**Background**

Makers of navigation units and other touchscreen devices must show that a screen survives years of use. Their test labs need a benchtop machine that taps on a touchscreen and draws lines on it, unattended, for days. We are a specialist maker of test equipment and sell through dealers, who install the machine and stock its spares. We expect to sell 120 a year.

**Goals**

- Test screens up to 10 inches (active area 222 x 125 mm), with taps and lines on one device without moving it.
- Take a device in its fixture up to 50 mm high and 100 N in weight, held by M4 screws.
- Press with 1 to 8 N, settable, and within 10 % along a line.
- Reach 100 taps a minute, and 500,000 taps in one test. Count strokes that happened, and stop if one fails.
- Draw at 0.5 to 50 mm/s.
- Register on capacitive screens.

**Constraints**

- Bench space is 950 mm wide and 1,100 mm deep, under a shelf at 800 mm, with all moving parts and hoses included.
- Mass is at most 70 kg.
- Labs supply 230 V, of which we may draw 200 W, and compressed air up to 8 bar.
- The machine stands in a clean indoor room. Cleaning liquid spilt around the fixture must stay off the electrics.
- Electrical equipment follows EN 60204-1. An emergency stop must take power off the motors and leave the screen untouched.
- Works cost is at most 3,500 euros, for a list price near 8,000.
- We mill, turn, weld, cut and fold sheet, and assemble. Suppliers nearby cast, forge, extrude, mould, print, grind, plate and paint.

The designer's answer:

## What the screen asks of the machine

The pen must press with up to 8 N. With a friction of 1 on glass it drags 8 N sideways. Bridge and head come to about 15 kg (an estimate), so 1 m/s² takes 15 N, and I allow 30 N for seals and wipers. An axis needs about 53 N. The harder demands are slow, even motion, a force that doesn't depend on screen height, and 500,000 strokes.

## Choosing the layout

| Choice | Taken | Rejected, and why |
|---|---|---|
| Who moves | Bridge over a fixed deck | Moving table: the 100 N device and its wiring would travel |
| Bridge support | Driven left side, free rail on the right | Cantilever: a 5 kg head 439 mm out puts 22 N·m on a rail 15 mm wide. Second drive: another screw, motor and driver |
| Axis drive | Ball screw, 10 mm lead | Belt axis: 30 teeth of 3 mm give 90 mm a turn, or 0.45 mm per step of a 200-step motor; the screw gives 0.05 mm |
| Pen force | Weights on a floating pen | Spring: its force changes with screen height |
| Tap motion | Air cylinder | Solenoid: weak at the start of a 15 mm stroke, and hot when held |
| Electrics | Flat, under the deck | Box beside it: a second enclosure to pay for, with the space under the deck left empty |

## Two axes from one set of parts

Travel is 300 mm in X and 500 mm in Y. Both modules share end blocks, carriage, table and drive; only the long pieces and the buffers' posts differ. That serves the cost aim, as do open-loop steppers and hand-set heights.

The stepper gives 1.1 N·m at 300 rpm, which is 50 mm/s. At 90 % efficiency the thrust is 2π x 1.1 x 0.9 / 0.01 = 620 N, rated at 600 N. This large margin guards against lost steps, since there is no encoder. The screw lies 38 mm beside the rail, so 600 N makes 23 N·m, or 362 N on each of two blocks 63 mm apart; the rail is rated 11.4 kN.

The motor is folded back beside the module by a 1:1 belt. In line, it would overhang the cabinet. A matched angular-contact pair takes the thrust and stands 0.6 mm proud of its seat, so the cap always clamps it. A 0.15 mm steel band on magnets closes each module.

The right end of the bridge must not fight the left. Its bracket stands 0.5 mm clear of the module and has wide holes. It is tightened last, and the bridge then draws the free rail parallel.

## Pressing without slamming

The pen weighs 70 g, which alone gives 0.7 N. Brass rings of 32, 102, 204 and 408 g on its collar bring it to 1 to 8 N in steps of 1 N: with all four, 0.82 x 9.81 = 8.0 N. The 32 g ring is always on, and its two screws clamp the others. The pen slides in two PTFE-lined bushes and floats 51.6 mm, more than the 15 mm stroke, so the cylinder's 94 N doesn't reach a correctly set screen. At 3 bar the cylinder lifts with 70 N; arm and loaded pen weigh about 1.2 kg, or 12 N.

A conductive silicone finger of about 12 N/mm softens the landing. The arm carries the pen until the finger bears its weight, so at 100 mm/s the peak is 8.0 + 0.1 x √(12,000 x 0.82) = 18 N. Flow controls bring it lower.

## Why lines get their own station

Side drag jams a pen that hangs far out of its guide. The bushes are 26 mm apart. With friction of 0.2 at an acetal point and 0.1 in the bushes, the force error is 0.02 x (1 + 2L/26), where L runs from the lower bush to the tip. At the tap station L is 70 mm: 13 %. So a second guide can be wound right down to the deck. With L at 25 mm the error is 6 %. One pen serves both; releasing one key screw moves it across.

## Materials and processes at 120 a year

| Pieces | Material | Process and what it asks |
|---|---|---|
| Cabinet, chain brackets | Steel DC01 | Laser, folds; cabinet welded, then coated |
| Deck, 6 mm | Aluminium 6061-T6 | Laser-cut, holes drilled in a jig |
| Panel, rear and belt covers, drip pan, chain tray, mounting plate | Aluminium 5052-H32 | Laser; pan, tray and belt covers are folded |
| Module bases, side covers | Aluminium 6063-T6 | Extruded; constant section, milled ends |
| Blocks, carriages, tables, stages, plates | Aluminium 6061-T6 | Milled; no pattern to pay for |
| Bridge brackets | Aluminium 6061-T6 | Sawn from angle, milled square |
| Bearing caps | Steel C45 | Laser; strong, as the screws bend them over the gap |
| Pen guides, gib, stylus tip, ring weights | Brass C360 | Turned; gib from strip |
| Guide rods, lead screws | Stainless 304 | Turned; rods ground, threads rolled |
| Pen rod; drawing tip | Aluminium 6061-T6; acetal | Turned |

The bases use 161 m of section a year and the side covers 322 m, enough for our own dies. The mass limit settles the deck: in aluminium it weighs 740 x 795 x 6 mm x 2.7 g/cm³ = 9.5 kg, in steel 28 kg. A 100 N device at its centre sags it by 0.5 mm at most, which the floating pen ignores. Rear cover, belt covers, chain tray and mounting plate are aluminium for the same reason: in steel they would weigh 4.1 kg more. The mounting plate is 3 mm thick, which makes it as stiff as 2 mm of steel.

Bought are motors, screws, rails, bearings, PLC, touch panel, supplies, drivers, air parts and chains.

## Wires, air and spills

Two energy chains bend at 34 mm radius, 7.5 times their thickest cable of 4.5 mm. Separators give each cable or tube its own lane. The oiled valve sits outside the rear wall, so its exhaust misses the electrics. A drip pan hangs under the fixture holes. A 120 mm fan cools the cabinet: at half its 185 m³/h, 200 W warms the air by 6.5 K.

## Building and servicing

1. Weld and coat the cabinet; fit air parts, fan and sockets.
2. Wire the mounting plate on the bench and slide it in through the rear hatch.
3. Build both modules; bolt the Y module and free rail to the deck, then lower the deck.
4. Fit and square the bridge, with the Y chain; tighten the bridge's right end last.
5. Fit head, X chain, stations, pen and panel, then the rear cover.

Grease goes in through a hole in the modules' side covers. Motors, sensors and valve unplug at the rear wall.

## Check against the brief

The model still lacks the changes called for below: damper, arm spring, conductive tip, lifter at the draw station, and enclosure with an interlocked door.

| Target | Verdict |
|---|---|
| 10 inch screen, both actions | Met: common area 148 x 400 mm, with the screen's long side front to back |
| Device 50 mm high, 100 N | Met: 60 mm under the tap stage; 0.5 mm sag |
| 1 to 8 N | Met at rest, in steps of 1 N. Missed at landing: the peak of 18 N is too high, and even 15 mm spread over the whole 0.6 s of a tap gives 8.0 + 0.025 x √(12,000 x 0.82) = 10.5 N. The arm needs a damper that brakes it just before the finger lands; its stroke and place have to be worked out and tested |
| Within 10 % along a line | To be tested: 6 % worked for acetal. Missed with silicone, near 29 % at a friction of 1: lines on capacitive screens need a conductive tip as slippery as acetal, to be found and tested |
| 100 taps a minute | To be tested: strokes take 0.3 s of 0.6 s, and longer with the damper |
| 500,000 taps | To be tested |
| Count and stop | Met for the arm's stroke, by two reed switches; they don't prove contact with the glass |
| 0.5 to 50 mm/s | Top speed met by rating; smoothness at 0.5 mm/s to be tested |
| Capacitive screens | Taps to be tested. Acetal doesn't register; lines that must register need the silicone finger until the conductive tip is found |
| 950 x 1,100 x 800 mm | Met without the enclosure: about 828 x 990 x 725 mm, hoses included |
| 70 kg | Met without the enclosure: pieces about 60.3 kg, cables and tubes about 1 kg. To be weighed with it: a roof and four walls of 2 mm polycarbonate, 0.8 x 0.85 x 0.42 m, add 5 kg, and 8.3 m of aluminium angle 20 x 20 x 2 along their edges adds 1.7 kg; that leaves 2 kg for hinges, interlock, lifter, damper and spring |
| 200 W | To be tested |
| Air up to 8 bar | Met: the cylinder works at 3 bar, set by a regulator for 0.5 to 8 bar |
| Spills | To be tested: the pan covers all fixture holes |
| EN 60204-1, stop | Missed for lines: at the draw station the pen stays on the screen. Before release it needs a lifter there that acts when the stop cuts the valve; its place and its air have to be worked out, since all lanes of both chains are taken. For taps, to be tested: the stop cuts both drivers and the valve lifts the pen. Missed without air: the arm sinks and a stop leaves the pen on the screen, so the arm also needs a spring that holds up its 12 N; its force and place have to be worked out. The rest of the standard isn't shown: wiring and protection have to be checked against it, and earth continuity and insulation tested |
| 3,500 euros | Not costed; served by shared modules, the undriven right rail, steppers and hand knobs |

One risk that I don't accept: there is no guard, and an axis pushes with 600 N or more, so hands stay off the deck while it runs. Before release the moving parts need an enclosure with an interlocked door, within the bench space. Its frame and door have to be worked out, and so has its front: the tap arm runs 22 mm ahead of the cabinet, over the control panel, and the stop button must stay in reach.

Trade-offs that I accept:

- Until the lifter is fitted, nothing lifts the pen at the draw station, so it draws one unbroken path.
- Lost steps show only at the home sensor.
- The tap pen's front 100 mm of travel lies ahead of the deck.
- The rear Y buffer can give 4.4 mm before metal meets; I estimate 3 mm under full thrust, still to be tested.

design.py (build123d, millimetres) builds the pieces and their assembly, and ends with product, the parts list, where each made piece names the folder of its shop programs. Its other words: bodies: what moves as one, the first standing still; joins: how the copies of a body hold; joints: a tree, each at 0 in the pose drawn; holds_by: the pair that keeps a setting, or hand, or load; stops: copies that meet at the end of a range; couples: gears, screws, belts and cables; cables: drawn only; order: each copy with the way it comes from, and how far; show: about six seconds of the product at work; bends: pressed aside as the other moves; carries: the load of its use; yearly: how many are made in a year; spec: the ratings, loads, sizes and flows of such a product; drives: what moves each axis; tools: tool points with their payload. Part 1 of 5:

FILE: design.py
import math

from build123d import *


UP, DOWN, RIGHT, LEFT, BACK, FRONT = (0, 0, 1), (0, 0, -1), (1, 0, 0), (-1, 0, 0), (0, 1, 0), (0, -1, 0)

# Metric screws: pitch, clearance hole, counterbore, head and hexagon key of ISO 4762, nut of ISO 4032
PITCH = {3: 0.5, 4: 0.7, 5: 0.8, 6: 1, 8: 1.25, 10: 1.5}
CLEAR = {3: 3.4, 4: 4.5, 5: 5.5, 6: 6.6, 8: 9, 10: 11}
CBORE = {3: 6.2, 4: 7.5, 5: 9.5, 6: 11}
HEAD = {3: 5.5, 4: 7, 5: 8.5, 6: 10}
KEY = {3: 2.5, 4: 3, 5: 4, 6: 5}
NUT = {3: (5.5, 2.4), 4: (7, 3.2), 5: (8, 4.7), 10: (16, 8.4)}
SINK = {size: size + 0.4 for size in CBORE}  # depth of a counterbore
CLINCH_HOLE = {3: 4.2, 4: 5.4, 5: 6.4}
DOWEL = 4  # m6 pins in H7 holes
DOWEL_DEEP, DOWEL_SLOT_W, DOWEL_SLOT_RUN = 6, DOWEL + 0.02, 1  # depth of a blind seat; width (F8) and straight length of a slot
LEAD_IN = 0.5


def grid(xs, ys):
    return [(x, y) for x in xs for y in ys]


def both(a):
    return (-a, a)


def row(count, pitch, middle=0):
    return [middle + (k - (count - 1) / 2) * pitch for k in range(count)]


# Cabinet
CAB_W, CAB_D, CAB_Z, CAB_TOP = 740, 890, 50, 294
LIP_Z, SLOPE_Y = 88, 95
SHEET, FLANGE = 1.5, 27
WALL_X, FLOOR_Z = CAB_W / 2, CAB_Z + SHEET
SLOPE_UP = Vector(0, SLOPE_Y, CAB_TOP - LIP_Z).normalized()
SLOPE_OUT = Vector(1, 0, 0).cross(SLOPE_UP)
FEET = grid(both(340), (35, CAB_D - 35))
FOOT_PLATE = (52, 62, 4)
FAN_Y, FAN_Z, FAN_PITCH, FAN_HOLE, FAN_T = 493, 165, 105, 114, 38
FAN_SCREWS = grid(row(2, FAN_PITCH, FAN_Y), row(2, FAN_PITCH, FAN_Z))
AIR_X, AIR_Y, AIR_Z, OILER_Y = -405, 770, 224, -42
AIR_SCREWS = grid(row(2, 34, AIR_Y), [252])
AIR_HOLE = (713, 124)
HATCH_Z, HATCH_W, HATCH_H, HATCH_LAP = 172, 560, 160, 20  # the mounting plate goes in through it
HATCH_SCREWS = grid(row(3, (HATCH_W + HATCH_LAP) / 2), row(2, HATCH_H + HATCH_LAP, HATCH_Z))
INLET_AT, VALVE_AT, VALVE_HOLES, AIR_EXIT = (325, 130), (-335, 105), [(-23, 8), (23, -8)], (-315, 66)  # on the rear wall
VALVE_SCREWS = [(VALVE_AT[0] + across, VALVE_AT[1] + up) for up, across in VALVE_HOLES]
SOCKET_D, SOCKET_X, SOCKET_Z = 12, row(2, 32, -336), row(3, 30, 238)  # GX12 panel sockets in the rear wall
SOCKETS = dict(zip(("valve", "bridge", "X motor", "Y limit", "Y home", "Y motor"), grid(SOCKET_X, SOCKET_Z)))
SOCKET_PINS = {3: ("valve", "Y limit", "Y home"), 4: ("X motor", "Y motor"), 6: ("bridge",)}
EARTH_AT, BOND_AT, DECK_STUD, PANEL_STUD, COVER_STUD_X = (325, 790), (325, 660), (288, 690), (165, -55), 230  # earth studs

# Control panel, on the slope
PANEL_W, PANEL_H, PANEL_T, PANEL_UP = 400, 180, 2, 116
PANEL = Plane(Vector(0, 0, LIP_Z) + SLOPE_UP * PANEL_UP, (1, 0, 0), SLOPE_OUT)
PANEL_SCREWS = grid(row(3, PANEL_W / 2 - 6), both(PANEL_H / 2 - 6))
SCREEN_X, SCREEN_CUT = -62, (192, 138)  # cut-out of a 7 inch operator screen
CLAMP_Y, CLAMP_DEEP, CLAMP_OUT = 45, 18, 7
STOP_AT, STOP_HOLE = (80, -5), 22.3  # 22 mm control unit
ROCKER_AT, ROCKER_CUT = (145, -7), (22, 28.5)

# Deck
DECK_T = 6
DECK_Z = CAB_TOP + DECK_T
DECK_FRONT = grid(both(358) + both(120), [SLOPE_Y + 13])
DECK_REAR = grid(both(328) + both(110), [CAB_D - 13])
SAMPLE_HOLES = grid(row(5, 100, 55), row(6, 85, 365))
PAN_X, PAN_Y, PAN_DEEP, PAN_FLANGE, PAN_T = (-165, 275), (130, 600), 16, 20, 1.2  # drip pan under the sample holes
PAN_STUDS = grid((PAN_X[0] - 11, PAN_X[1] + 11), (210, 520))

# Linear modules: x along the screw from the driven end, y across, z up from the base
MOD_W, MOD_H, BASE_H, BASE_FLOOR, BASE_WALL, BASE_BOSS = 100, 58, 28, 6, 8.5, 12
LENGTH = {"Y": 730, "X": 690}
DRIVE_T, END_T = 25, 15
GROOVE_Z = 17
BASE_PORTS = grid(both(38), [6.5])
END_DOWELS = grid(both(45), [6.5])
COVER_PORTS = grid(both(45), [36])
STRIP_W, STRIP_T, STRIP_SCREW, CLAMP_L, CLAMP_T = 65, 0.15, (7, 19), 14, 1
STRIP_LIFT, STRIP_RAMP, STRIP_R = 4, (41, 53), 36  # inside the table the strip rises over the wings, bent to 400 MPa
MAGNET_Y, MAGNET_T = (29, 32), 1.5
RAIL_Y, RAIL_Z, RAIL_H, RAIL_PITCH, BLOCK_TOP, BLOCK_HOLES, BLOCK_GAP = -22, 10, 15, 60, 28, 26, 63  # profile rail 15
RAIL_SEAT, SEAT_STOCK, END_STOCK = (RAIL_Y - 7.5, RAIL_Y + 9), 0.5, 1  # the rail lies against the seat's outer shoulder
RAIL_L = {"Y": 680, "X": 640, "Idler": 620}
SCREW_Y, SCREW_Z, SCREW_D, LEAD = 16, 23, 12, 10  # ball screw 12 x 10
NUT_D, NUT_PCD, NUT_FLANGE = 24, 32, 10
NUT_SCREWS = grid(both(NUT_PCD / 2 / math.sqrt(2)), both(NUT_PCD / 2 / math.sqrt(2)))
FIXED_BEARING, FREE_BEARING = (10, 26, 8), (8, 22, 7)  # 7000 and 608
CAP_T, CAP_SCREW, SPACER_D, SPACER_BORE, SPACER_L = 6, 18, 15, 10.2, 10
CAP_GAP = 0.6  # the fixed pair stands proud of its seat, so that the cap clamps the narrowest pair too
SHOULDER = DRIVE_T + CAP_GAP
BUFFER_AT, BUFFER_L = (RAIL_Y, 46), 25
BUFFER_POSTS = {"Y": ((), (10,)), "X": ((40, 10), (40, 40, 40))}  # they bring each buffer about 10 behind its sensor
CARRIAGE_L, CARRIAGE_Z, CARRIAGE_TOP, LUG_L, LUG_W, LUG_Z = 110, RAIL_Z + BLOCK_TOP, 52, 30, 34, 7.5
BLOCK_SCREWS = [(x + dx, RAIL_Y + dy) for x in row(2, BLOCK_GAP) for dx, dy in grid(row(2, BLOCK_HOLES), row(2, BLOCK_HOLES))]
NECK_L, NECK_R, NECK_SCREWS, NECK_DOWELS = 70, 5, grid(both(24), both(15)), grid(both(26), [2])
CARRIAGE_Y, GREASE_Z, GREASE_PORT, BLOCK_PORT = (-40, 38), 45, 5.5, 25
BLOCK_GREASE, NUT_GREASE = both(BLOCK_GAP / 2 - BLOCK_PORT), (LUG_L - CARRIAGE_L) / 2
TABLE_W, NECK_W, WING_Z, WING_TOP, TABLE_TOP, PAD_W = 96, 50, 58.5, 61.5, 76, 14
TABLE_SCREWS = grid(both(42), both(41))
WIPER_L, WIPER_T, WIPER_GAP, WIPER_BEVEL, WIPER_SCREWS = 8, 2, 1.5, 2, grid(both(41), [70.5])
WIPER_Z = (MOD_H + STRIP_T + WIPER_GAP, TABLE_TOP - 0.5)
WIPER_NOTCH, WIPER_NOTCH_D, WIPER_HOLES = (25, 67), 6, grid((-20, 17.5, 32.5), [70.5])
GLIDE_L, GLIDE_T = 6, 0.5  # the cover strip rides on these tapes
PULLEY_TEETH, BELT_PITCH, BELT_TEETH, BELT_X = 30, 3, 88, -20  # HTD 3M
BELT_C = (BELT_TEETH - PULLEY_TEETH) * BELT_PITCH / 2
MOTOR_Z, MOTOR_L, MOTOR_PILOT, MOTOR_PITCH = 31.5, 76, 38.1, 47.14  # NEMA 23
MOTOR_Y = SCREW_Y + math.sqrt(BELT_C**2 - (MOTOR_Z - SCREW_Z) ** 2)
MOTOR_SCREWS = grid(row(2, MOTOR_PITCH, MOTOR_Y), row(2, MOTOR_PITCH, MOTOR_Z))
PLATE_T, PLATE_BORE, PLATE_SCREWS = 8, 34, [(-32, 20), (-32, 48), (-6, 48), (34, 48)]
PLATE_SLIDE = (-2, 6)  # the motor goes 2 out to tension the belt, and 6 in to let it over the pulleys' flanges
HOOD_Y, HOOD_Z, HOOD_DEEP, HOOD_T = (-54, 145), (0.5, 63), 54, 1.2
HOOD_SCREWS = (-18, 105)
SENSOR_SCREW, SENSOR_PLATE_T, FLAG_Y, FLAG_T, FLAG_SCREW = 11, 1, 59, 2, 5
SENSORS = {"Y": (128, 648), "X": (246, 566)}

# Gantry
Y_X, Y_REAR, Y_AT, Y_RANGE = -267, 835, 480, [-260, 240]
X_LEFT, X_BACK, X_Z, X_AT, X_RANGE = -316, 500, 448, -55, [-95, 205]
TOP_T = 12  # saddle and head plate
SADDLE_Z = DECK_Z + TABLE_TOP + TOP_T
Y_FLAG, X_FLAG = 457, 35
MOUNT_Y = 38
MOUNTS = {"Y": (60, 260, 460, 660), "X": (48, 98, 594, 644)}
BASE_DOWELS = [(160, MOUNT_Y), (560, MOUNT_Y)]
BRACKET_ANGLE, BRACKET_STOCK = (65, 110, 12), 1  # foot, back and wall of the angle, and what is milled off each face
BRACKET_L, BRACKET_T = 110, BRACKET_ANGLE[2] - 2 * BRACKET_STOCK
BRACKET_FOOT, BRACKET_H = (leg - BRACKET_STOCK for leg in BRACKET_ANGLE[:2])
SETTLE = 0.5  # the X module's right end finds its own height within this
BRACKET_X = (X_LEFT + 73, X_LEFT + 619)
SADDLE_SCREWS = grid((-288, -232), (458, 488))
SADDLE_DOWELS = [(-274, 473), (-246, 473)]
IDLER_X, IDLER_Y, IDLER_W, IDLER_T, POST_H, POST_PITCH = 337, 481, 50, 10, 35, 212
IDLER_L = 3 * POST_PITCH + IDLER_T
IDLER_TOP = DECK_Z + 2 * IDLER_T + POST_H
IDLER_RAIL_Y, IDLER_BLOCK_Y, IDLER_PAD, IDLER_PAD_T, PAD_LIP, BLOCK_W = 485, 478, (40, 44), 5, 3, 34
POST_SCREWS = grid(both(16), row(4, POST_PITCH))
IDLER_SCREWS = grid((-15, 0), (-290, -78, 78, 290))
IDLER_BLOCK_SCREWS = grid(row(2, BLOCK_HOLES, IDLER_X), row(2, BLOCK_HOLES, IDLER_BLOCK_Y))
IDLER_DOWELS, PAD_DOWELS = grid([12], both(200)), grid([IDLER_X], row(2, 32, IDLER_BLOCK_Y))
JUNCTION_AT, JUNCTION_SIZE = (BRACKET_X[0], 461), (64, 22, 30)
JUNCTION_SCREWS = grid(row(2, 78, JUNCTION_AT[0]), JUNCTION_AT[1:])

# Energy chains
CHAIN_W, CHAIN_H, CHAIN_R, LINK, CHAIN_SCREW = 32, 20, 34, 20, (10, 7)
LANE, SEPARATOR = 6.8, 1.2  # four lanes of 5.6, each for one cable of 4.5 or one tube of 4
Y_CHAIN_X, Y_CHAIN_BEND, Y_CHAIN_FIXED, Y_CHAIN_MOVING = -352, 304, 884, 524
X_CHAIN_Y, X_CHAIN_BEND, X_CHAIN_FIXED, X_CHAIN_MOVING = 534, 225, -70, -30
CHAIN_RUNS = {"Y": (Y_CHAIN_FIXED - Y_CHAIN_BEND, Y_CHAIN_MOVING - Y_CHAIN_BEND), "X": (X_CHAIN_BEND - X_CHAIN_FIXED, X_CHAIN_BEND - X_CHAIN_MOVING)}  # lower, upper
CHAIN_ROLL = {"Y": [end / 2 for end in Y_RANGE], "X": [-end / 2 for end in X_RANGE[::-1]]}  # the bend's travel toward the chain's ends
BENT_T = 2
TRAY_Z, TRAY_W, TRAY_H = 400, 44, 40
TRAY_SCREWS = grid([x + dx for x in BRACKET_X for dx in both(18)], [428])
HOSE_TOP, HOSE_W, HOSE_SCREW_Z = 522, 40, 499
CHAIN_BRACKET_SCREWS = row(2, 22, Y_CHAIN_MOVING - 12)

# Head
HEAD_BACK = X_BACK - TABLE_TOP
HEAD_FRONT = HEAD_BACK - TOP_T
HEAD_X, HEAD_Z = (-125, 102), (400, X_Z + FLAG_Y)
TAP_X, STAGE_Z, STAGE_L, STAGE_W, STAGE_T, STAGE_END_T, STAGE_END_D = -87, 370, 157, 66, 12, 10, 41
DOVE_W, DOVE_H, DOVE_ANGLE, GIB_T = 30, 8, 60, 5
STAGE_SCREWS = grid(both(26), (93, 124))
STAGE_END_SCREWS = grid(both(12), [-8])
STAGE_SCREW_Y = -30.5
SLIDER_Z, SLIDER_L, SLIDER_FRONT, SLIDER_BEVEL = 374, 79, -42, 2
GIB_SCREWS = grid([-STAGE_T - 4.5], row(3, 25.5, 41.5))
TAP_PLATE_W, TAP_PLATE_T, TAP_PLATE_Z, TAP_PLATE_H = 50, 8, 379, 95
TAP_PLATE_SCREWS = grid(both(13), (26, 61))
SHELF_T, SHELF_L, SHELF_SCREW = 12, 62, 17
MINI_L, MINI_Z, MINI_HOLES, MINI_TOP, MINI_SCREWS = 75, 386, (14, 54), 16, grid(both(12.5), both(10))  # miniature rail 15
CYLINDER_Y, CYLINDER_W, CYLINDER_L, CYLINDER_SCREWS, TAP_STROKE = 322, 35.5, 44, grid(both(11), both(11)), 15
TAP_FACE = HEAD_FRONT + SLIDER_FRONT - TAP_PLATE_T
ARM_Y, ARM_Z, ARM_W, ARM_L, ARM_T, ARM_BACK, ARM_H = TAP_FACE - MINI_TOP, 435, 46, 108, 10, 8.5, 32
PEN_Y, PEN_Z, PEN_L, PEN_D, ROD_PLAY = 255, 365, 200, 12, 0.04
GUIDE_D, GUIDE_L, GUIDE_FLANGE, GUIDE_SCREW, GUIDE_KEY_Z, GUIDE_KEY_ANGLE = 25, 32, (46, 30, 4), 18, -16, -120
BUSH_D, BUSH_L, BUSH_GRIP = 14, 10, 0.04  # wrapped bush 12 x 14 x 10
PEN_GROOVE = (8, 84)  # with the collar set 24 higher the tip reaches the deck
COLLAR_D, COLLAR_H, COLLAR_PAD, COLLAR_SCREWS = 19, 7, 1, (0, 90)
RING_D, RING_BORE, RING_H, LOCK_RING_D = 40, PEN_D + 0.2, 10.55, 29  # in brass, each RING_H weighs 102 g, or 1 N
HOLDER_D, HOLDER_L, TIP_D, TIP_L, TIP_FLATS = 11.8, 14, 9, 3, 8  # holder and tip pass through the guides' bushes
FINGER_R, FINGER_L, FINGER_PEG, POINT_R, POINT_ANGLE = 4, 5, (3, 1), 0.8, 30
DRAW_X, DRAW_Y, DRAW_Z, DRAW_BLOCK = 65, 392, 450, (72, 36, 32)
DRAW_SCREWS = grid(both(30), both(9.5))
DRAW_ROD_X, DRAW_ROD_L, DRAW_FOOT_Z, DRAW_T, DRAW_W, DRAW_GUIDE_Y = 18, 210, 366, 12, 50, -38
LEAD_D, JOURNAL, JOURNAL_L, JOURNAL_PLAY, END_PLAY = 8, 6, 7, 0.02, 0.1  # M8 lead screws
LEAD_BEARING, BEARING_SUNK, SEAT_GRIP, JOURNAL_GRIP = (JOURNAL, 13, 5), 0.5, 0.01, 0.005  # 686, in an N7 seat and on a k5 lower journal
SPARE_TIP = (12, 0)  # the tip that isn't in use waits in the draw block's right side
KNOBS = {"Tap": (19, 14, 34, 17), "Draw": (18, 12, 28, 9)}  # hub and grip: diameter, height
KNOB_BORE, KNOB_SCREW_Z, KNOB_GAP, KNOB_TURN = 16, 7, 0.2, {"Tap": -60, "Draw": -20}

# Mounting plate and what it carries
MOUNT_Z, MOUNT_T, MOUNT_X, MOUNT_SPAN = 60, 3, 275, (270, 810)
MOUNT_TOP = MOUNT_Z + MOUNT_T
STANDOFFS = grid(both(MOUNT_X - 12), (MOUNT_SPAN[0] + 12, MOUNT_SPAN[1] - 12))
DUCT_Y, DUCT_W, DUCT_L, DIN_Y, DIN_L, ROW_Y = 520, 60, 540, 620, 540, 450
DUCT_SCREWS, DIN_SCREWS = grid(row(3, 230), [DUCT_Y]), grid((-260, -90, 60, 260), [DIN_Y])
DRIVER_X, DRIVER_SIZE, DRIVER_HOLES = (-200, -60), (118, 75.5, 34), grid(both(56), [-40])
SUPPLY_X, SUPPLY_L = {24: 80, 48: 200}, {24: 129, 48: 159}
SUPPLY_HOLES = {volts: grid(both(38.5), row(2, pitch, -SUPPLY_L[volts] / 2)) for volts, pitch in ((24, 105), (48, 117))}


def on(spot, way, across=None):
    """A place on a face: its z axis points out of the face."""
    return Location(Plane(origin=spot, x_dir=across, z_dir=way))


def level(spots, z):
    return [(x, y, z) for x, y in spots]


def side(spots, x):
    return [(x, y, z) for y, z in spots]


def face(spots, y):
    return [(x, y, z) for x, z in spots]


def block(xs, ys, zs, mode=Mode.ADD):
    with Locations((min(xs), min(ys), min(zs))):
        Box(max(xs) - min(xs), max(ys) - min(ys), max(zs) - min(zs), align=Align.MIN, mode=mode)


def boss(d, spots, way, height):
    with Locations(*[on(spot, way) for spot in spots]):
        Cylinder(d / 2, height, align=(Align.CENTER, Align.CENTER, Align.MIN))


def drilled(d, spots, way, depth):
    with Locations(*[on(spot, way) for spot in spots]):
        Cylinder(d / 2, depth, align=(Align.CENTER, Align.CENTER, Align.MAX), mode=Mode.SUBTRACT)


def sunk(d, mouth, spots, way):
    with Locations(*[on(spot, way) for spot in spots]):
        Cone(d / 2, mouth / 2, (mouth - d) / 2, align=(Align.CENTER, Align.CENTER, Align.MAX), mode=Mode.SUBTRACT)


def tapped(size, spots, way, depth, blind=True):
    drilled(size, spots, way, depth)
    if blind:
        drilled(round(size - PITCH[size], 1), spots, way, depth + 3 * PITCH[size])


def counterbored(size, spots, way, depth):
    drilled(CLEAR[size], spots, way, depth)
    drilled(CBORE[size], spots, way, SINK[size])


def countersunk(size, spots, way, depth):
    drilled(CLEAR[size], spots, way, depth)
    sunk(CLEAR[size], 2.24 * size, spots, way)


def seat(d, spots, way, depth, blind=False):
    """A reamed or bored hole with its lead-in; a blind one is drilled deeper than it is reamed."""
    drilled(d, spots, way, depth)
    if blind:
        drilled(d - 0.2, spots, way, depth + 1)
    sunk(d, d + 2 * LEAD_IN, spots, way)


def dowel_seats(spots, way, depth, blind=False):
    """For a piece that is put over two dowels: a close slot, which takes up the error in their distance, and a round hole."""
    slotted, fitted = spots
    seat(DOWEL, [fitted], way, depth, blind)
    with BuildSketch(Plane(slotted, Vector(fitted) - Vector(slotted), way).offset(-LEAD_IN)) as slot:
        SlotCenterToCenter(DOWEL_SLOT_RUN, DOWEL_SLOT_W)
    extrude(slot.sketch, amount=LEAD_IN - depth, mode=Mode.SUBTRACT)
    extrude(slot.sketch, amount=LEAD_IN, taper=-45, mode=Mode.SUBTRACT)


def outline(points, plane=Plane.XY):
    with BuildSketch(plane) as sketch:
        turning = sum(a[0] * b[1] - a[1] * b[0] for a, b in zip(points, [*points[1:], points[0]]))
        Polygon(*(points if turning > 0 else points[::-1]), align=None)
    return sketch.sketch


def folded(points, t, plane, radius=None):
    """Section of a bent sheet that lies to the left of the line through points; its inside radius is t, if none is given."""
    radius = radius or t
    line = [Vector(p) for p in points]
    ways = [(b - a).normalized() for a, b in zip(line, line[1:])]
    lefts = [Vector(-w.Y, w.X) for w in ways]
    other = [p + (m + n) * t / (1 + m.dot(n)) for p, m, n in zip(line, [lefts[0], *lefts], [*lefts, lefts[-1]])]
    with BuildSketch(plane) as sketch:
        Polygon(*[(p.X, p.Y) for p in line + other[::-1]], align=None)
        for a, b, here, there in zip(ways, ways[1:], line[1:], other[1:]):
            inside, outside = (there, here) if a.cross(b).Z > 0 else (here, there)
            fillet(sketch.vertices().sort_by_distance(inside)[0], radius)
            fillet(sketch.vertices().sort_by_distance(outside)[0], radius + t)
    return sketch.sketch


def turned(profile):
    """Revolves (radius, z) points about z."""
    revolve(outline(profile, Plane.XZ), Axis.Z)


def shaft(*steps, edge=0.5):
    """Profile of a stepped shaft from (diameter, from, to), with both ends chamfered."""
    points = [(d / 2, z) for d, *span in steps for z in span]
    (r0, z0), (r1, z1) = points[0], points[-1]
    return [(0, z0), (r0 - edge, z0), (r0, z0 + edge), *points[1:-1], (r1, z1 - edge), (r1 - edge, z1), (0, z1)]


# ---------------------------------------------------------------- cabinet

FRONT_LINE = [(SLOPE_Y + FLANGE, CAB_TOP), (SLOPE_Y, CAB_TOP), (0, LIP_Z), (0, CAB_Z)]
REAR_LINE = [(CAB_D, CAB_Z), (CAB_D, CAB_TOP), (CAB_D - FLANGE, CAB_TOP)]


def make_cabinet_tray():
    """Floor and both side walls, with the flanges that carry the deck."""
    section = [(FLANGE - WALL_X, CAB_TOP), (-WALL_X, CAB_TOP), (-WALL_X, CAB_Z), (WALL_X, CAB_Z), (WALL_X, CAB_TOP), (WALL_X - FLANGE, CAB_TOP)]
    inset = SHEET * math.tan(math.atan2(SLOPE_Y, CAB_TOP - LIP_Z) / 2)
    lean = SLOPE_UP.Y / SLOPE_UP.Z
    shoulder = CAB_TOP - 2.5 * SHEET
    wedge = [(0, LIP_Z - inset), (SHEET, LIP_Z - inset), (SHEET + (shoulder - LIP_Z + inset) * lean, shoulder), (SLOPE_Y + FLANGE + 2, shoulder),
             (SLOPE_Y + FLANGE + 2, CAB_TOP), (0, CAB_TOP)]
    with BuildPart() as tray:
        extrude(folded(section, SHEET, Plane.XZ.offset(-SHEET)), amount=CAB_D - 2 * SHEET, dir=BACK)
        extrude(outline(wedge, Plane.YZ), amount=WALL_X, both=True, mode=Mode.SUBTRACT)
        block(both(WALL_X), (CAB_D - FLANGE - 2, CAB_D), (shoulder, CAB_TOP), Mode.SUBTRACT)
        for xs in ((-WALL_X, SHEET - WALL_X), (WALL_X - SHEET, WALL_X)):  # tabs under the flanges of front and rear
            block(xs, (SLOPE_Y + 3, SLOPE_Y + FLANGE), (shoulder, CAB_TOP - SHEET))
            block(xs, (CAB_D - FLANGE, CAB_D - 2 * SHEET), (shoulder, CAB_TOP - SHEET))
        drilled(CLEAR[10], level(FEET, CAB_Z), DOWN, SHEET)
        drilled(7.1, level(STANDOFFS, CAB_Z), DOWN, SHEET)
        drilled(5, level([EARTH_AT, BOND_AT], CAB_Z), DOWN, SHEET)
        drilled(FAN_HOLE, [(-WALL_X, FAN_Y, FAN_Z)], LEFT, SHEET)
        drilled(CLEAR[4], side(FAN_SCREWS, -WALL_X), LEFT, SHEET)
        drilled(CLINCH_HOLE[4], side(AIR_SCREWS, -WALL_X), LEFT, SHEET)
        drilled(10, side([AIR_HOLE], -WALL_X), LEFT, SHEET)
    return tray.part


def make_foot_plate():
    """Leads a foot's load into the walls."""
    wide, deep, thick = FOOT_PLATE
    with BuildPart() as plate:
        with BuildSketch():
            RectangleRounded(wide, deep, 4)
            Circle(CLEAR[10] / 2, mode=Mode.SUBTRACT)
        extrude(amount=thick)
    return plate.part


def make_cabinet_front():
    with BuildPart() as front:
        extrude(folded(FRONT_LINE, SHEET, Plane.YZ), amount=WALL_X, both=True)
        fillet(front.edges().filter_by(Axis.Y).group_by(Axis.Z)[0], 2 * SHEET)
        with BuildSketch(PANEL):
            RectangleRounded(PANEL_W - 30, PANEL_H - 26, 4)
            with Locations(*PANEL_SCREWS):
                Circle(CLINCH_HOLE[4] / 2)
        extrude(amount=-SHEET, mode=Mode.SUBTRACT)
        drilled(CLINCH_HOLE[5], level(DECK_FRONT, CAB_TOP), UP, SHEET)
    return front.part


def make_cabinet_rear():
    with BuildPart() as rear:
        extrude(folded(REAR_LINE, SHEET, Plane.YZ), amount=WALL_X, both=True)
        fillet(rear.edges().filter_by(Axis.Y).group_by(Axis.Z)[0], 2 * SHEET)
        with BuildSketch(Plane.XZ.offset(-CAB_D)):
            with Locations((0, HATCH_Z)):
                RectangleRounded(HATCH_W, HATCH_H, 6)
            with Locations(*HATCH_SCREWS):
                Circle(CLINCH_HOLE[4] / 2)
            with Locations(*SOCKETS.values()):
                Circle(SOCKET_D / 2 + 0.1)
            with Locations(*VALVE_SCREWS):
                Circle(CLINCH_HOLE[3] / 2)
            with Locations(AIR_EXIT):
                Circle(5)
            with Locations(INLET_AT):
                RectangleRounded(27.5, 32, 1)  # IEC 60320 C14 inlet with fuse
        extrude(amount=SHEET, mode=Mode.SUBTRACT)
        drilled(CLINCH_HOLE[5], level(DECK_REAR, CAB_TOP), UP, SHEET)
    return rear.part


def make_rear_cover():
    with BuildPart() as cover:
        with BuildSketch():
            RectangleRounded(HATCH_W + 2 * HATCH_LAP, HATCH_H + 2 * HATCH_LAP, 4)
            with Locations(*[(x, z - HATCH_Z) for x, z in HATCH_SCREWS]):
                Circle(CLEAR[4] / 2, mode=Mode.SUBTRACT)
            with Locations((-COVER_STUD_X, 0)):
                Circle(2.5, mode=Mode.SUBTRACT)
            with GridLocations(20, 70, 14, 2):
                SlotOverall(56, 5, rotation=90, mode=Mode.SUBTRACT)
        extrude(amount=SHEET)
    return cover.part


def make_control_panel():
    with BuildPart() as panel:
        with BuildSketch():
            RectangleRounded(PANEL_W, PANEL_H, 1.5)
            with Locations(*PANEL_SCREWS):
                Circle(CLEAR[4] / 2, mode=Mode.SUBTRACT)
            with Locations((SCREEN_X, 0)):
                Rectangle(*SCREEN_CUT, mode=Mode.SUBTRACT)
            with Locations(STOP_AT):
                Circle(STOP_HOLE / 2, mode=Mode.SUBTRACT)
            with Locations(ROCKER_AT):
                Rectangle(*ROCKER_CUT, mode=Mode.SUBTRACT)
        extrude(amount=PANEL_T)
    return panel.part


def under_y_module(spots):
    """Places on the Y module's base, as x and y of the machine."""
    return [(Y_X + across, Y_REAR - along) for along, across in spots]


Y_MOUNTS = under_y_module(grid(MOUNTS["Y"], both(MOUNT_Y)))
IDLER_MOUNTS = [(IDLER_X + x, IDLER_Y + y) for x, y in IDLER_SCREWS]
DECK_DOWELS = under_y_module(BASE_DOWELS) + [(IDLER_X + x, IDLER_Y + y) for x, y in IDLER_DOWELS]
Y_CHAIN_SCREWS = grid(row(2, 2 * CHAIN_SCREW[1], Y_CHAIN_X), [Y_CHAIN_FIXED - CHAIN_SCREW[0] - LINK])


def make_deck():
    with BuildPart() as deck:
        with BuildSketch():
            with Locations((0, (SLOPE_Y + CAB_D) / 2)):
                RectangleRounded(CAB_W, CAB_D - SLOPE_Y, 2)
        extrude(amount=DECK_T)
        countersunk(5, level(DECK_FRONT + DECK_REAR, DECK_T), UP, DECK_T)
        tapped(4, level(SAMPLE_HOLES + Y_CHAIN_SCREWS, DECK_T), UP, DECK_T, blind=False)
        drilled(CLEAR[5], level(Y_MOUNTS + IDLER_MOUNTS, DECK_T), UP, DECK_T)
        seat(DOWEL, level(DECK_DOWELS, DECK_T), UP, DECK_T)
    return deck.part


def make_drip_pan():
    """Hangs under the sample holes, and keeps spills and chips off the electrics. The reliefs in its corners are filled with sealant."""
    (x0, x1), (y0, y1), bend, gap = PAN_X, PAN_Y, 2 * PAN_T, PAN_T + 0.2
    low, rim = -PAN_DEEP, -PAN_T
    hat = [(x0 - PAN_FLANGE, rim), (x0, rim), (x0, low), (x1, low), (x1, rim), (x1 + PAN_FLANGE, rim)]
    with BuildPart() as pan:
        extrude(folded(hat, PAN_T, Plane.XZ.offset(-y0 - bend)), amount=y1 - y0 - 2 * bend, dir=BACK)
        extrude(folded([(y0, rim), (y0, low), (y1, low), (y1, rim)], PAN_T, Plane.YZ.offset(x0 + bend)), amount=x1 - x0 - 2 * bend, dir=RIGHT)
        for ys in ((y0, y0 + PAN_T), (y1 - PAN_T, y1)):  # the ends close the corners
            block((x0 + gap, x1 - gap), ys, (low + bend + 1, rim))
        drilled(7, level(PAN_STUDS, 0), UP, PAN_T)
    return pan.part


DRIVER_SCREWS = [(x + dx, ROW_Y + dy) for x in DRIVER_X for dx, dy in DRIVER_HOLES]
SUPPLY_SCREWS = [(x + dx, ROW_Y + dy) for volts, x in SUPPLY_X.items() for dx, dy in SUPPLY_HOLES[volts]]


def make_mounting_plate():
    with BuildPart() as plate:
        with BuildSketch():
            with Locations((0, sum(MOUNT_SPAN) / 2)):
                RectangleRounded(2 * MOUNT_X, MOUNT_SPAN[1] - MOUNT_SPAN[0], 5)
        extrude(amount=MOUNT_T)
        drilled(CLEAR[4], level(STANDOFFS, MOUNT_T), UP, MOUNT_T)
        drilled(CLEAR[3], level(SUPPLY_SCREWS, MOUNT_T), UP, MOUNT_T)
        drilled(CLINCH_HOLE[4], level(DUCT_SCREWS + DIN_SCREWS + DRIVER_SCREWS, MOUNT_T), UP, MOUNT_T)
    return plate.part


# ---------------------------------------------------------------- linear modules

def rail_holes(length, middle=0):
    return row((length - 20) // RAIL_PITCH + 1, RAIL_PITCH, middle)


def module_middle(axis):
    return (DRIVE_T + LENGTH[axis] - END_T) / 2


def base_section(stock=0):
    """The extrusion: a channel with a groove for M3 square nuts in each wall; stock is left on the rail's seat and shoulder."""
    half, inner = MOD_W / 2, MOD_W / 2 - BASE_WALL
    groove = [(half - deep, GROOVE_Z + high) for deep, high in ((0, -1.7), (1.5, -1.7), (1.5, -2.9), (5.5, -2.9), (5.5, 2.9), (1.5, 2.9), (1.5, 1.7), (0, 1.7))]
    wall = [(half, 0), *groove, (half, BASE_H), (inner, BASE_H), (inner, BASE_BOSS)]
    floor = [(33.5, BASE_BOSS), (33.5, BASE_FLOOR), (RAIL_SEAT[1], BASE_FLOOR), (RAIL_SEAT[1], RAIL_Z + stock), (RAIL_SEAT[0] + stock, RAIL_Z + stock), (RAIL_SEAT[0] + stock, BASE_BOSS)]
    return wall + floor + [(-y, z) for y, z in wall[::-1]]


def module_base(axis):
    end = LENGTH[axis] - END_T
    with BuildPart() as base:
        extrude(outline(base_section(), Plane.YZ.offset(DRIVE_T)), amount=end - DRIVE_T, dir=RIGHT)
        tapped(4, [(x, RAIL_Y, RAIL_Z) for x in rail_holes(RAIL_L[axis], module_middle(axis))], UP, RAIL_Z, blind=False)
        tapped(5, level(grid(MOUNTS[axis], both(MOUNT_Y)), BASE_BOSS), UP, BASE_BOSS, blind=False)
        if axis == "Y":
            seat(DOWEL, level(BASE_DOWELS, 0), DOWN, BASE_BOSS)
        for x, way in ((DRIVE_T, LEFT), (end, RIGHT)):  # both ends are milled square to the rail's seat
            tapped(4, side(BASE_PORTS, x), way, 10.5)
            seat(DOWEL, side(END_DOWELS, x), way, 9)
    return base.part


def make_y_base():
    return module_base("Y")


def make_x_base():
    return module_base("X")


def side_cover_section():
    half, wall, lip, port = MOD_W / 2, 3, 27, COVER_PORTS[1][1]
    groove = [(MAGNET_Y[1], MOD_H), (MAGNET_Y[1], MOD_H - MAGNET_T), (MAGNET_Y[0], MOD_H - MAGNET_T), (MAGNET_Y[0], MOD_H)]
    return [(half, BASE_H), (half, 49.5), (half - 0.6, 50), (half, 50.5), (half, MOD_H - 2), (half - 2, MOD_H), *groove, (lip, MOD_H), (lip, MOD_H - wall), (half - wall, MOD_H - wall),
            (half - wall, port + 6), (half - 9, port + 2.5), (half - 9, port - 2.5), (half - wall, port - 6), (half - wall, BASE_H)]


def cover_length(axis):
    return LENGTH[axis] - DRIVE_T - END_T


def side_cover(axis):
    half = cover_length(axis) / 2
    with BuildPart() as cover:
        extrude(outline(side_cover_section(), Plane.YZ), amount=half, both=True)
        tapped(4, side(COVER_PORTS[1:], -half), LEFT, 11)
        tapped(4, side(COVER_PORTS[1:], half), RIGHT, 11)
        drilled(3.4, face(grid((6 - half, 22 - half, half - 22, half - 6), [GREASE_Z]), MOD_W / 2), BACK, 3)  # vents
        drilled(GREASE_PORT, [(0, MOD_W / 2, GREASE_Z)], BACK, 3)  # each of the carriage's nipples is jogged behind this hole for the grease gun
    return cover.part


def make_y_side_cover():
    return side_cover("Y")


def make_x_side_cover():
    return side_cover("X")


BLOCK_SIDE = [(MOD_W / 2, 0), (MOD_W / 2, MOD_H - 2), (MOD_W / 2 - 2, MOD_H)]
NUT_SLOT = (6, 5.5)  # width and depth
CAP_SCREWS = grid(row(2, 2 * CAP_SCREW, SCREW_Y), [SCREW_Z])


def block_section():
    return outline(BLOCK_SIDE + [(-y, z) for y, z in BLOCK_SIDE[::-1]], Plane.YZ)


def make_drive_block():
    """Holds the pair of fixed bearings and the motor plate."""
    with BuildPart() as part:
        extrude(block_section(), amount=DRIVE_T, dir=RIGHT)
        seat(FIXED_BEARING[1], [(DRIVE_T, SCREW_Y, SCREW_Z)], RIGHT, 2 * FIXED_BEARING[2] - CAP_GAP)
        drilled(21, [(DRIVE_T, SCREW_Y, SCREW_Z)], RIGHT, DRIVE_T)
        counterbored(4, side(BASE_PORTS + COVER_PORTS, 0), LEFT, DRIVE_T)
        dowel_seats(side(END_DOWELS, DRIVE_T), RIGHT, DOWEL_DEEP, blind=True)
        tapped(5, side(PLATE_SCREWS, 0), LEFT, 9)
        tapped(4, side(CAP_SCREWS + [BUFFER_AT], DRIVE_T), RIGHT, 9)
        tapped(3, level(grid(STRIP_SCREW[:1], both(STRIP_SCREW[1])), MOD_H), UP, 8)
    return part.part


def make_end_block():
    """Holds the floating bearing."""
    with BuildPart() as part:
        extrude(block_section(), amount=END_T, dir=RIGHT)
        seat(FREE_BEARING[1], [(0, SCREW_Y, SCREW_Z)], LEFT, END_T - 3)
        drilled(7.5, [(0, SCREW_Y, SCREW_Z)], LEFT, END_T)
        counterbored(4, side(BASE_PORTS + COVER_PORTS, END_T), RIGHT, END_T)
        dowel_seats(side(END_DOWELS, 0), LEFT, DOWEL_DEEP, blind=True)
        for way in (-1, 1):  # the sensors' nuts slide in through these
            block((0, END_T), (way * (MOD_W / 2 - NUT_SLOT[1]), way * MOD_W / 2), row(2, NUT_SLOT[0], GROOVE_Z), Mode.SUBTRACT)
        tapped(4, side([BUFFER_AT], 0), LEFT, 9)
        tapped(3, level(grid([END_T - STRIP_SCREW[0]], both(STRIP_SCREW[1])), MOD_H), UP, 8)
    return part.part


def make_bearing_cap():
    with BuildPart() as cap:
        with BuildSketch():
            Rectangle(2 * CAP_SCREW + 12, 32)
            chamfer(vertices(), 12)
            Circle(10.5, mode=Mode.SUBTRACT)
            with Locations(*grid(both(CAP_SCREW), [0])):
                Circle(CLEAR[4] / 2, mode=Mode.SUBTRACT)
        extrude(amount=CAP_T)
    return cap.part


def make_bearing_spacer():
    with BuildPart() as spacer:
        turned(shaft((SPACER_D, 0, SPACER_L), edge=0.3))
        drilled(SPACER_BORE, [(0, 0, 0)], DOWN, SPACER_L)
    return spacer.part


def grease_way(spots, way, depth):
    """Tapped M4 at its mouth, for a nipple or a plug."""
    drilled(4, spots, way, 5.5)
    drilled(4 - PITCH[4], spots, way, depth)


def make_carriage():
    """Drilled ways lead from three nipples in its sides to the top ports of both rail blocks and to the ball nut."""
    half = CARRIAGE_L / 2
    with BuildPart() as carriage:
        block(both(half), CARRIAGE_Y, (CARRIAGE_Z, CARRIAGE_TOP))
        block((-half, LUG_L - half), row(2, LUG_W, SCREW_Y), (LUG_Z, CARRIAGE_Z))
        seat(NUT_D, [(-half, SCREW_Y, SCREW_Z)], LEFT, LUG_L)
        tapped(4, [(-half, SCREW_Y + y, SCREW_Z + z) for y, z in NUT_SCREWS], LEFT, 8)
        counterbored(4, level(BLOCK_SCREWS, CARRIAGE_TOP), UP, CARRIAGE_TOP - CARRIAGE_Z)
        tapped(5, level(NECK_SCREWS, CARRIAGE_TOP), UP, 9.5)
        seat(DOWEL, level(NECK_DOWELS, CARRIAGE_TOP), UP, 8, blind=True)
        grease_way(face(grid(BLOCK_GREASE, [GREASE_Z]), CARRIAGE_Y[0]), FRONT, RAIL_Y - CARRIAGE_Y[0] + 3)
        drilled(2.5, level(grid(BLOCK_GREASE, [RAIL_Y]), CARRIAGE_Z), DOWN, GREASE_Z - CARRIAGE_Z)
        grease_way([(NUT_GREASE, CARRIAGE_Y[1], GREASE_Z)], BACK, CARRIAGE_Y[1] - SCREW_Y)
        grease_way([(NUT_GREASE, SCREW_Y, CARRIAGE_TOP)], UP, CARRIAGE_TOP - SCREW_Z - NUT_D / 2 + 1)
    return carriage.part


def make_slide_table():
    """Its neck runs between the side covers, and its wings pass under the lifted cover strip, which comes down again in the open ends."""
    half = [(NECK_W / 2, CARRIAGE_TOP), (NECK_W / 2, WING_Z), (TABLE_W / 2, WING_Z), (TABLE_W / 2, TABLE_TOP), (TABLE_W / 2 - PAD_W, TABLE_TOP), (TABLE_W / 2 - PAD_W, WING_TOP)]
    with BuildPart() as table:
        extrude(outline(half + [(-y, z) for y, z in half[::-1]], Plane.YZ), amount=CARRIAGE_L / 2, both=True)
        with BuildSketch(Plane.XY.offset(CARRIAGE_TOP)):
            with Locations(*grid(both(CARRIAGE_L / 2), [0])):
                RectangleRounded(CARRIAGE_L - NECK_L, TABLE_W - 2 * PAD_W, NECK_R)
        extrude(amount=WING_TOP - CARRIAGE_TOP, mode=Mode.SUBTRACT)
        counterbored(5, level(NECK_SCREWS, WING_TOP), UP, WING_TOP - CARRIAGE_TOP)
        dowel_seats(level(NECK_DOWELS, CARRIAGE_TOP), DOWN, DOWEL_DEEP, blind=True)
        tapped(5, level(TABLE_SCREWS, TABLE_TOP), UP, 10.5)
        tapped(3, side(WIPER_SCREWS, -CARRIAGE_L / 2), LEFT, 6.5)
        tapped(3, side(WIPER_SCREWS, CARRIAGE_L / 2), RIGHT, 6.5)
    return table.part


def make_wiper_cap():
    with BuildPart() as cap:
        block((0, WIPER_L), both(TABLE_W / 2), WIPER_Z)
        chamfer(cap.edges().filter_by(Axis.Z).group_by(Axis.X)[-1], WIPER_BEVEL)
        counterbored(3, side(WIPER_SCREWS, WIPER_L), RIGHT, WIPER_L)
        drilled(2.5, side(WIPER_HOLES, WIPER_L), RIGHT, WIPER_L)
        with BuildSketch(Plane.YZ):
            with Locations((WIPER_NOTCH[0], WIPER_Z[0])):
                SlotCenterToCenter(2 * (WIPER_NOTCH[1] - WIPER_Z[0]), WIPER_NOTCH_D, rotation=90)
        extrude(amount=WIPER_L, mode=Mode.SUBTRACT)
    return cap.part


def make_wiper():
    """Felt, squeezed by a quarter: it lays the cover strip back on its magnets."""
    with BuildPart() as wiper:
        block((0, WIPER_L), both(TABLE_W / 2 - WIPER_BEVEL), (0, WIPER_T))
    return wiper.part


def make_strip_clamp():
    with BuildPart() as clamp:
        with BuildSketch():
            RectangleRounded(CLAMP_L, STRIP_W, 1)
            with Locations(*grid([0], both(STRIP_SCREW[1]))):
                Circle(CLEAR[3] / 2, mode=Mode.SUBTRACT)
        extrude(amount=CLAMP_T)
    return clamp.part


def make_motor_plate():
    """Slides on its slots to tension the belt."""
    ys, zs = (HOOD_Y[0] + HOOD_T, HOOD_Y[1] - HOOD_T - 0.4), (HOOD_Z[0] + HOOD_T + 0.4, HOOD_Z[1] - HOOD_T)
    with BuildPart() as plate:
        block((-PLATE_T, 0), ys, zs)
        with BuildSketch(Plane.YZ):
            with Locations(*[(y + sum(PLATE_SLIDE) / 2, z) for y, z in PLATE_SCREWS]):
                SlotCenterToCenter(PLATE_SLIDE[1] - PLATE_SLIDE[0], CLEAR[5])
        extrude(amount=-PLATE_T, mode=Mode.SUBTRACT)
        drilled(PLATE_BORE, [(0, SCREW_Y, SCREW_Z)], RIGHT, PLATE_T)
        seat(MOTOR_PILOT + 0.1, [(0, MOTOR_Y, MOTOR_Z)], RIGHT, PLATE_T)
        tapped(4, side(MOTOR_SCREWS, 0), RIGHT, PLATE_T, blind=False)
        tapped(3, level(grid([-PLATE_T / 2], HOOD_SCREWS), zs[1]), UP, 6)
        tapped(3, [(-PLATE_T / 2, ys[0], MOTOR_Z)], FRONT, 6)
    return plate.part


def make_belt_cover():
    (y0, y1), (z0, z1), bend, gap = HOOD_Y, HOOD_Z, 2 * HOOD_T, HOOD_T + 0.2
    with BuildPart() as hood:
        extrude(folded([(0, z1), (-HOOD_DEEP, z1), (-HOOD_DEEP, z0), (0, z0)], HOOD_T, Plane.XZ.offset(-y0 - bend)), amount=y1 - y0 - 2 * bend, dir=BACK)
        extrude(folded([(0, y1), (-HOOD_DEEP, y1), (-HOOD_DEEP, y0), (0, y0)], HOOD_T, Plane.XY.offset(z0 + bend)), amount=z1 - z0 - 2 * bend, dir=UP)
        for zs in ((z0, z0 + HOOD_T), (z1 - HOOD_T, z1)):  # the long sides close the corners
            block((bend + 1 - HOOD_DEEP, 0), HOOD_Y, zs)
        for ys in ((y0, y0 + HOOD_T), (y1 - HOOD_T, y1)):
            block((bend + 1 - HOOD_DEEP, 0), ys, (z0 + gap, z1 - gap))
        drilled(CLEAR[3], level(grid([-PLATE_T / 2], HOOD_SCREWS), z1), UP, HOOD_T)
        drilled(CLEAR[3], [(-PLATE_T / 2, y0, MOTOR_Z)], FRONT, HOOD_T)
    return hood.part


def make_sensor_plate():
    with BuildPart() as plate:
        with BuildSketch():
            with Locations((0, 12)):
                RectangleRounded(36, 34, 1.5)
            with Locations(*grid(both(SENSOR_SCREW), (0, 24))):
                Circle(CLEAR[3] / 2, mode=Mode.SUBTRACT)
        extrude(amount=SENSOR_PLATE_T)
    return plate.part


def make_sensor_flag():
    """Reaches from the saddle or head plate into the sensors' slots."""
    half = [(10, -TOP_T / 2 + 0.5), (10, TOP_T / 2), (6, TOP_T / 2 + 4), (6, 38), (10, 40), (10, 49)]
    with BuildPart() as flag:
        extrude(outline(half + [(-x, y) for x, y in half[::-1]]), amount=FLAG_T)
        drilled(CLEAR[3], level(grid(both(FLAG_SCREW), [0]), FLAG_T), UP, FLAG_T)
    return flag.part


# ---------------------------------------------------------------- bridge and idler

def moved(spots, x, y):
    """The same places, measured from x, y."""
    return [(a - x, b - y) for a, b in spots]


def make_saddle():
    with BuildPart() as saddle:
        block((-FLAG_Y, MOD_W / 2), both(CARRIAGE_L / 2), (0, TOP_T))
        counterbored(5, [(y, x, TOP_T) for x, y in TABLE_SCREWS], UP, TOP_T)
        tapped(5, level(moved(SADDLE_SCREWS, Y_X, Y_AT), TOP_T), UP, TOP_T, blind=False)
        seat(DOWEL, level(moved(SADDLE_DOWELS, Y_X, Y_AT), TOP_T), UP, 8, blind=True)
        tapped(3, side(grid(row(2, 2 * FLAG_SCREW, Y_FLAG - Y_AT) + [y - Y_AT for y in CHAIN_BRACKET_SCREWS], [TOP_T / 2]), -FLAG_Y), LEFT, 7.5)
    return saddle.part


def bridge_bracket(middle, foot, size, screws, dowels, mount, tapped_spots):
    """A length of angle, milled square: the X module is bolted to its back."""
    mounts = [(X_LEFT + x - middle, X_Z + z - SADDLE_Z) for x, z in grid(MOUNTS["X"], both(MOUNT_Y))]
    with BuildPart() as bracket:
        block(both(BRACKET_L / 2), (BRACKET_T - BRACKET_FOOT, BRACKET_T), (0, foot))
        block(both(BRACKET_L / 2), (0, BRACKET_T), (0, BRACKET_H))
        drilled(CLEAR[size], level(moved(screws, middle, X_BACK), BRACKET_T), UP, BRACKET_T)
        drilled(CBORE[5], level(moved(screws, middle, X_BACK), BRACKET_T), UP, SINK[5])
        counterbored(mount, face([s for s in mounts if abs(s[0]) < BRACKET_L / 2], BRACKET_T), BACK, BRACKET_T)
        tapped(4, face([s for s in moved(tapped_spots, middle, SADDLE_Z) if abs(s[0]) < BRACKET_L / 2], BRACKET_T), BACK, BRACKET_T, blind=False)
        dowel_seats(level(moved(dowels, middle, X_BACK), 0), DOWN, BRACKET_T)
    return bracket.part


def make_left_bracket():
    """The module stands on its foot."""
    return bridge_bracket(BRACKET_X[0], BRACKET_T, 5, SADDLE_SCREWS, SADDLE_DOWELS, 5, TRAY_SCREWS + JUNCTION_SCREWS)


def make_right_bracket():
    """Its foot stays clear of the module, and the M5 screws have holes of 6.6: tightened last, from behind, they take up what the two rails differ."""
    return bridge_bracket(BRACKET_X[1], BRACKET_T - SETTLE, 4, IDLER_BLOCK_SCREWS, PAD_DOWELS, 6, TRAY_SCREWS)


def make_idler_pad():
    """Its lip lies against the rail block's ground side, and two dowels square the bracket to it."""
    wide, long = IDLER_PAD
    with BuildPart() as pad:
        block(both(wide / 2), both(long / 2), (0, IDLER_PAD_T))
        block((BLOCK_W / 2, wide / 2), both(long / 2), (-PAD_LIP, 0))
        drilled(CLEAR[4], level(moved(IDLER_BLOCK_SCREWS, IDLER_X, IDLER_BLOCK_Y), IDLER_PAD_T), UP, IDLER_PAD_T)
        seat(DOWEL, level(moved(PAD_DOWELS, IDLER_X, IDLER_BLOCK_Y), IDLER_PAD_T), UP, IDLER_PAD_T)
    return pad.part


def make_idler_sole():
    with BuildPart() as bar:
        block(both(IDLER_W / 2), both(IDLER_L / 2), (0, IDLER_T))
        counterbored(4, level(POST_SCREWS, 0), DOWN, IDLER_T)
        tapped(5, level(IDLER_SCREWS, 0), DOWN, IDLER_T, blind=False)
        seat(DOWEL, level(IDLER_DOWELS, 0), DOWN, IDLER_T)
    return bar.part

def make_idler_post():
    with BuildPart() as post:
        block(both(IDLER_W / 2), both(IDLER_T / 2), (0, POST_H))
        drilled(CLEAR[4], [(x, 0, POST_H) for x, _ in POST_SCREWS[::4]], UP, POST_H)
    return post.part


def make_idler_beam():
    with BuildPart() as bar:
        block(both(IDLER_W / 2), both(IDLER_L / 2), (0, IDLER_T))
        tapped(4, level(POST_SCREWS + grid([0], rail_holes(RAIL_L["Idler"], IDLER_RAIL_Y - IDLER_Y)), IDLER_T), UP, IDLER_T, blind=False)
    return bar.part


CHAIN_RISE = 2 * CHAIN_R  # from the underside of the lower run to that of the upper
SADDLE_X = Y_X - FLAG_Y


def make_chain_bracket():
    low, reach = DECK_Z + CHAIN_RISE - SADDLE_Z, Y_CHAIN_X - CHAIN_W / 2 - SADDLE_X
    ys = [y - Y_CHAIN_MOVING for y in CHAIN_BRACKET_SCREWS]
    with BuildPart() as bracket:
        extrude(folded([(reach, low - BENT_T), (0, low - BENT_T), (0, 0)], BENT_T, Plane.XZ.offset(-ys[1] - 6)), amount=ys[1] - ys[0] + 12, dir=FRONT)
        drilled(CLEAR[3], side(grid(ys, [-TOP_T / 2]), 0), RIGHT, BENT_T)
        drilled(CLINCH_HOLE[4], level(grid(row(2, 2 * CHAIN_SCREW[1], Y_CHAIN_X - SADDLE_X), [-CHAIN_SCREW[0]]), low), UP, BENT_T)
    return bracket.part


X_CHAIN_SCREWS = grid([X_CHAIN_FIXED + CHAIN_SCREW[0] + LINK], row(2, 2 * CHAIN_SCREW[1], X_CHAIN_Y))
TRAY_Y = X_BACK + BRACKET_T


def make_chain_tray():
    x0, x1 = BRACKET_X[0] - 30, BRACKET_X[1] + 30
    with BuildPart() as tray:
        extrude(folded([(0, TRAY_H), (0, 0), (TRAY_W, 0)], BENT_T, Plane.YZ.offset(x0)), amount=x1 - x0, dir=RIGHT)
        drilled(CLEAR[4], face(moved(TRAY_SCREWS, 0, TRAY_Z), 0), FRONT, BENT_T)
        drilled(CLINCH_HOLE[4], level(moved(X_CHAIN_SCREWS, 0, TRAY_Y), BENT_T), UP, BENT_T)
    return tray.part


HOSE_X = X_CHAIN_MOVING + HOSE_W / 2
HOSE_SCREWS = grid(row(2, 24, HOSE_X), [HOSE_SCREW_Z])
HOSE_SHELF = TRAY_Z + BENT_T + CHAIN_RISE


def make_hose_bracket():
    """Reaches from the head plate over the module and pulls the X chain."""
    drop, front = X_CHAIN_Y - CHAIN_W / 2 - 2 - HEAD_FRONT, HOSE_SCREW_Z - 7 - HOSE_TOP
    shelf = HOSE_SHELF - HOSE_TOP
    with BuildPart() as bracket:
        extrude(folded([(drop + CHAIN_W + 2, shelf), (drop, shelf), (drop, 0), (-BENT_T, 0), (-BENT_T, front)], BENT_T, Plane.YZ), amount=HOSE_W / 2, both=True)
        drilled(CLEAR[4], face(moved(HOSE_SCREWS, HOSE_X, HOSE_TOP), 0), BACK, BENT_T)
        drilled(CLINCH_HOLE[4], level(grid([CHAIN_SCREW[0] - HOSE_W / 2], row(2, 2 * CHAIN_SCREW[1], X_CHAIN_Y - HEAD_FRONT)), shelf), UP, BENT_T)
    return bracket.part


# ---------------------------------------------------------------- head

def make_head_plate():
    stage = [(TAP_X + x, STAGE_Z + z) for x, z in STAGE_SCREWS]
    draw = [(DRAW_X + x, DRAW_Z + z) for x, z in DRAW_SCREWS]
    with BuildPart() as plate:
        block([x - X_AT for x in HEAD_X], (-TOP_T, 0), [z - X_Z for z in HEAD_Z])
        counterbored(5, face(TABLE_SCREWS, -TOP_T), FRONT, TOP_T)
        tapped(4, face(moved(stage + draw + HOSE_SCREWS, X_AT, X_Z), -TOP_T), FRONT, TOP_T, blind=False)
        tapped(3, level(grid(row(2, 2 * FLAG_SCREW, X_FLAG - X_AT), [-TOP_T / 2]), FLAG_Y), UP, 7.5)
    return plate.part


def flank(y):
    """Half the width of the dovetail at y."""
    return DOVE_W / 2 + (-y - STAGE_T) / math.tan(math.radians(DOVE_ANGLE))


DOVE_TOP, SLIDER_BACK = -STAGE_T - DOVE_H, -STAGE_T  # the gib seats the slider on the base's flats, and there its nut is in line with the screw
SLIDER_FLOOR, FLANK_PLAY = DOVE_TOP - 0.5, 0.02


def make_stage_base():
    half = [(STAGE_W / 2, 0), (STAGE_W / 2, -STAGE_T), (DOVE_W / 2, -STAGE_T), (flank(DOVE_TOP), DOVE_TOP)]
    with BuildPart() as base:
        extrude(outline(half + [(-x, y) for x, y in half[::-1]]), amount=STAGE_L, dir=UP)
        counterbored(4, face(STAGE_SCREWS, -STAGE_T), FRONT, STAGE_T)
        tapped(4, level(STAGE_END_SCREWS, 0), DOWN, 8)
        tapped(4, level(STAGE_END_SCREWS, STAGE_L), UP, 8)
    return base.part


def gib_section(near, far):
    return [(-flank(y) - FLANK_PLAY - off, y) for y, off in ((near, 0), (far, 0), (far, GIB_T), (near, GIB_T))]


GIB_SECTION = gib_section(SLIDER_BACK - 0.2, SLIDER_FLOOR + 0.2)
GIB_DIMPLE = -flank(GIB_SCREWS[0][0]) - GIB_T + 1.5
SLIDER_WAY = [(flank(y) + FLANK_PLAY, y) for y in (SLIDER_BACK, SLIDER_FLOOR)] + [(-flank(y) - GIB_T - 0.3, y) for y in (SLIDER_FLOOR, SLIDER_BACK)]
SLIDER_SCREWS = [(x, z + TAP_PLATE_Z - SLIDER_Z) for x, z in TAP_PLATE_SCREWS]


def make_stage_slider():
    with BuildPart() as slider:
        block(both(STAGE_W / 2), (SLIDER_FRONT, SLIDER_BACK), (0, SLIDER_L))
        chamfer(slider.edges().filter_by(Axis.Z).group_by(Axis.Y)[0], SLIDER_BEVEL)
        extrude(outline(SLIDER_WAY), amount=SLIDER_L, dir=UP, mode=Mode.SUBTRACT)
        tapped(LEAD_D, [(0, STAGE_SCREW_Y, SLIDER_L)], UP, 20, blind=False)
        drilled(CLEAR[LEAD_D], [(0, STAGE_SCREW_Y, 0)], DOWN, SLIDER_L - 20)
        tapped(4, side(GIB_SCREWS, -STAGE_W / 2), LEFT, 13, blind=False)
        tapped(4, face(SLIDER_SCREWS, SLIDER_FRONT), FRONT, 8)
        tapped(3, side(grid([SLIDER_FRONT + 7], (20, 50)), -STAGE_W / 2), LEFT, 6)  # spare holes for fixtures
    return slider.part


def make_gib():
    with BuildPart() as gib:
        extrude(outline(GIB_SECTION), amount=SLIDER_L, dir=UP)
        drilled(4.2, side(GIB_SCREWS, GIB_DIMPLE - 5), LEFT, 5)  # the screws' points sit in these
    return gib.part


def lead_bearing_seat(spot, way, depth):
    """The shoulder bears the outer ring only."""
    seat(LEAD_BEARING[1] - SEAT_GRIP, [spot], way, LEAD_BEARING[2] + BEARING_SUNK)
    drilled(10.5, [spot], way, depth)


def make_stage_end_plate():
    with BuildPart() as plate:
        block(both(STAGE_W / 2), (-STAGE_END_D, 0), (0, STAGE_END_T))
        fillet(plate.edges().filter_by(Axis.Z).group_by(Axis.Y)[0], 4)
        counterbored(4, level(STAGE_END_SCREWS, STAGE_END_T), UP, STAGE_END_T)
        lead_bearing_seat((0, STAGE_SCREW_Y, 0), DOWN, STAGE_END_T)
    return plate.part


def lead_screw_steps(span, plate):
    """span: between the two plates that it turns in; plate: thickness of the upper one."""
    lower, upper = -BEARING_SUNK, span + BEARING_SUNK - END_PLAY
    return (JOURNAL + JOURNAL_GRIP, -JOURNAL_L, lower), (LEAD_D, lower, upper), (JOURNAL - JOURNAL_PLAY, upper, span + plate + KNOB_BORE - 1)


KNOB_FLAT = JOURNAL / 2 - 0.6


def lead_screw(span, plate):
    with BuildPart() as screw:
        turned(shaft(*lead_screw_steps(span, plate)))
        block(both(JOURNAL), (-JOURNAL, -KNOB_FLAT), (span + plate + 2, span + plate + KNOB_BORE), Mode.SUBTRACT)
    return screw.part


def make_tap_lead_screw():
    return lead_screw(STAGE_L, STAGE_END_T)


def make_draw_lead_screw():
    return lead_screw(DRAW_ROD_L, DRAW_T)


def knob_profile(hub, low, grip, high):
    return [(0, 0), (hub / 2 - 0.5, 0), (hub / 2, 0.5), (hub / 2, low), (grip / 2 - 0.5, low), (grip / 2, low + 0.5), (grip / 2, low + high - 0.5), (grip / 2 - 0.5, low + high), (0, low + high)]
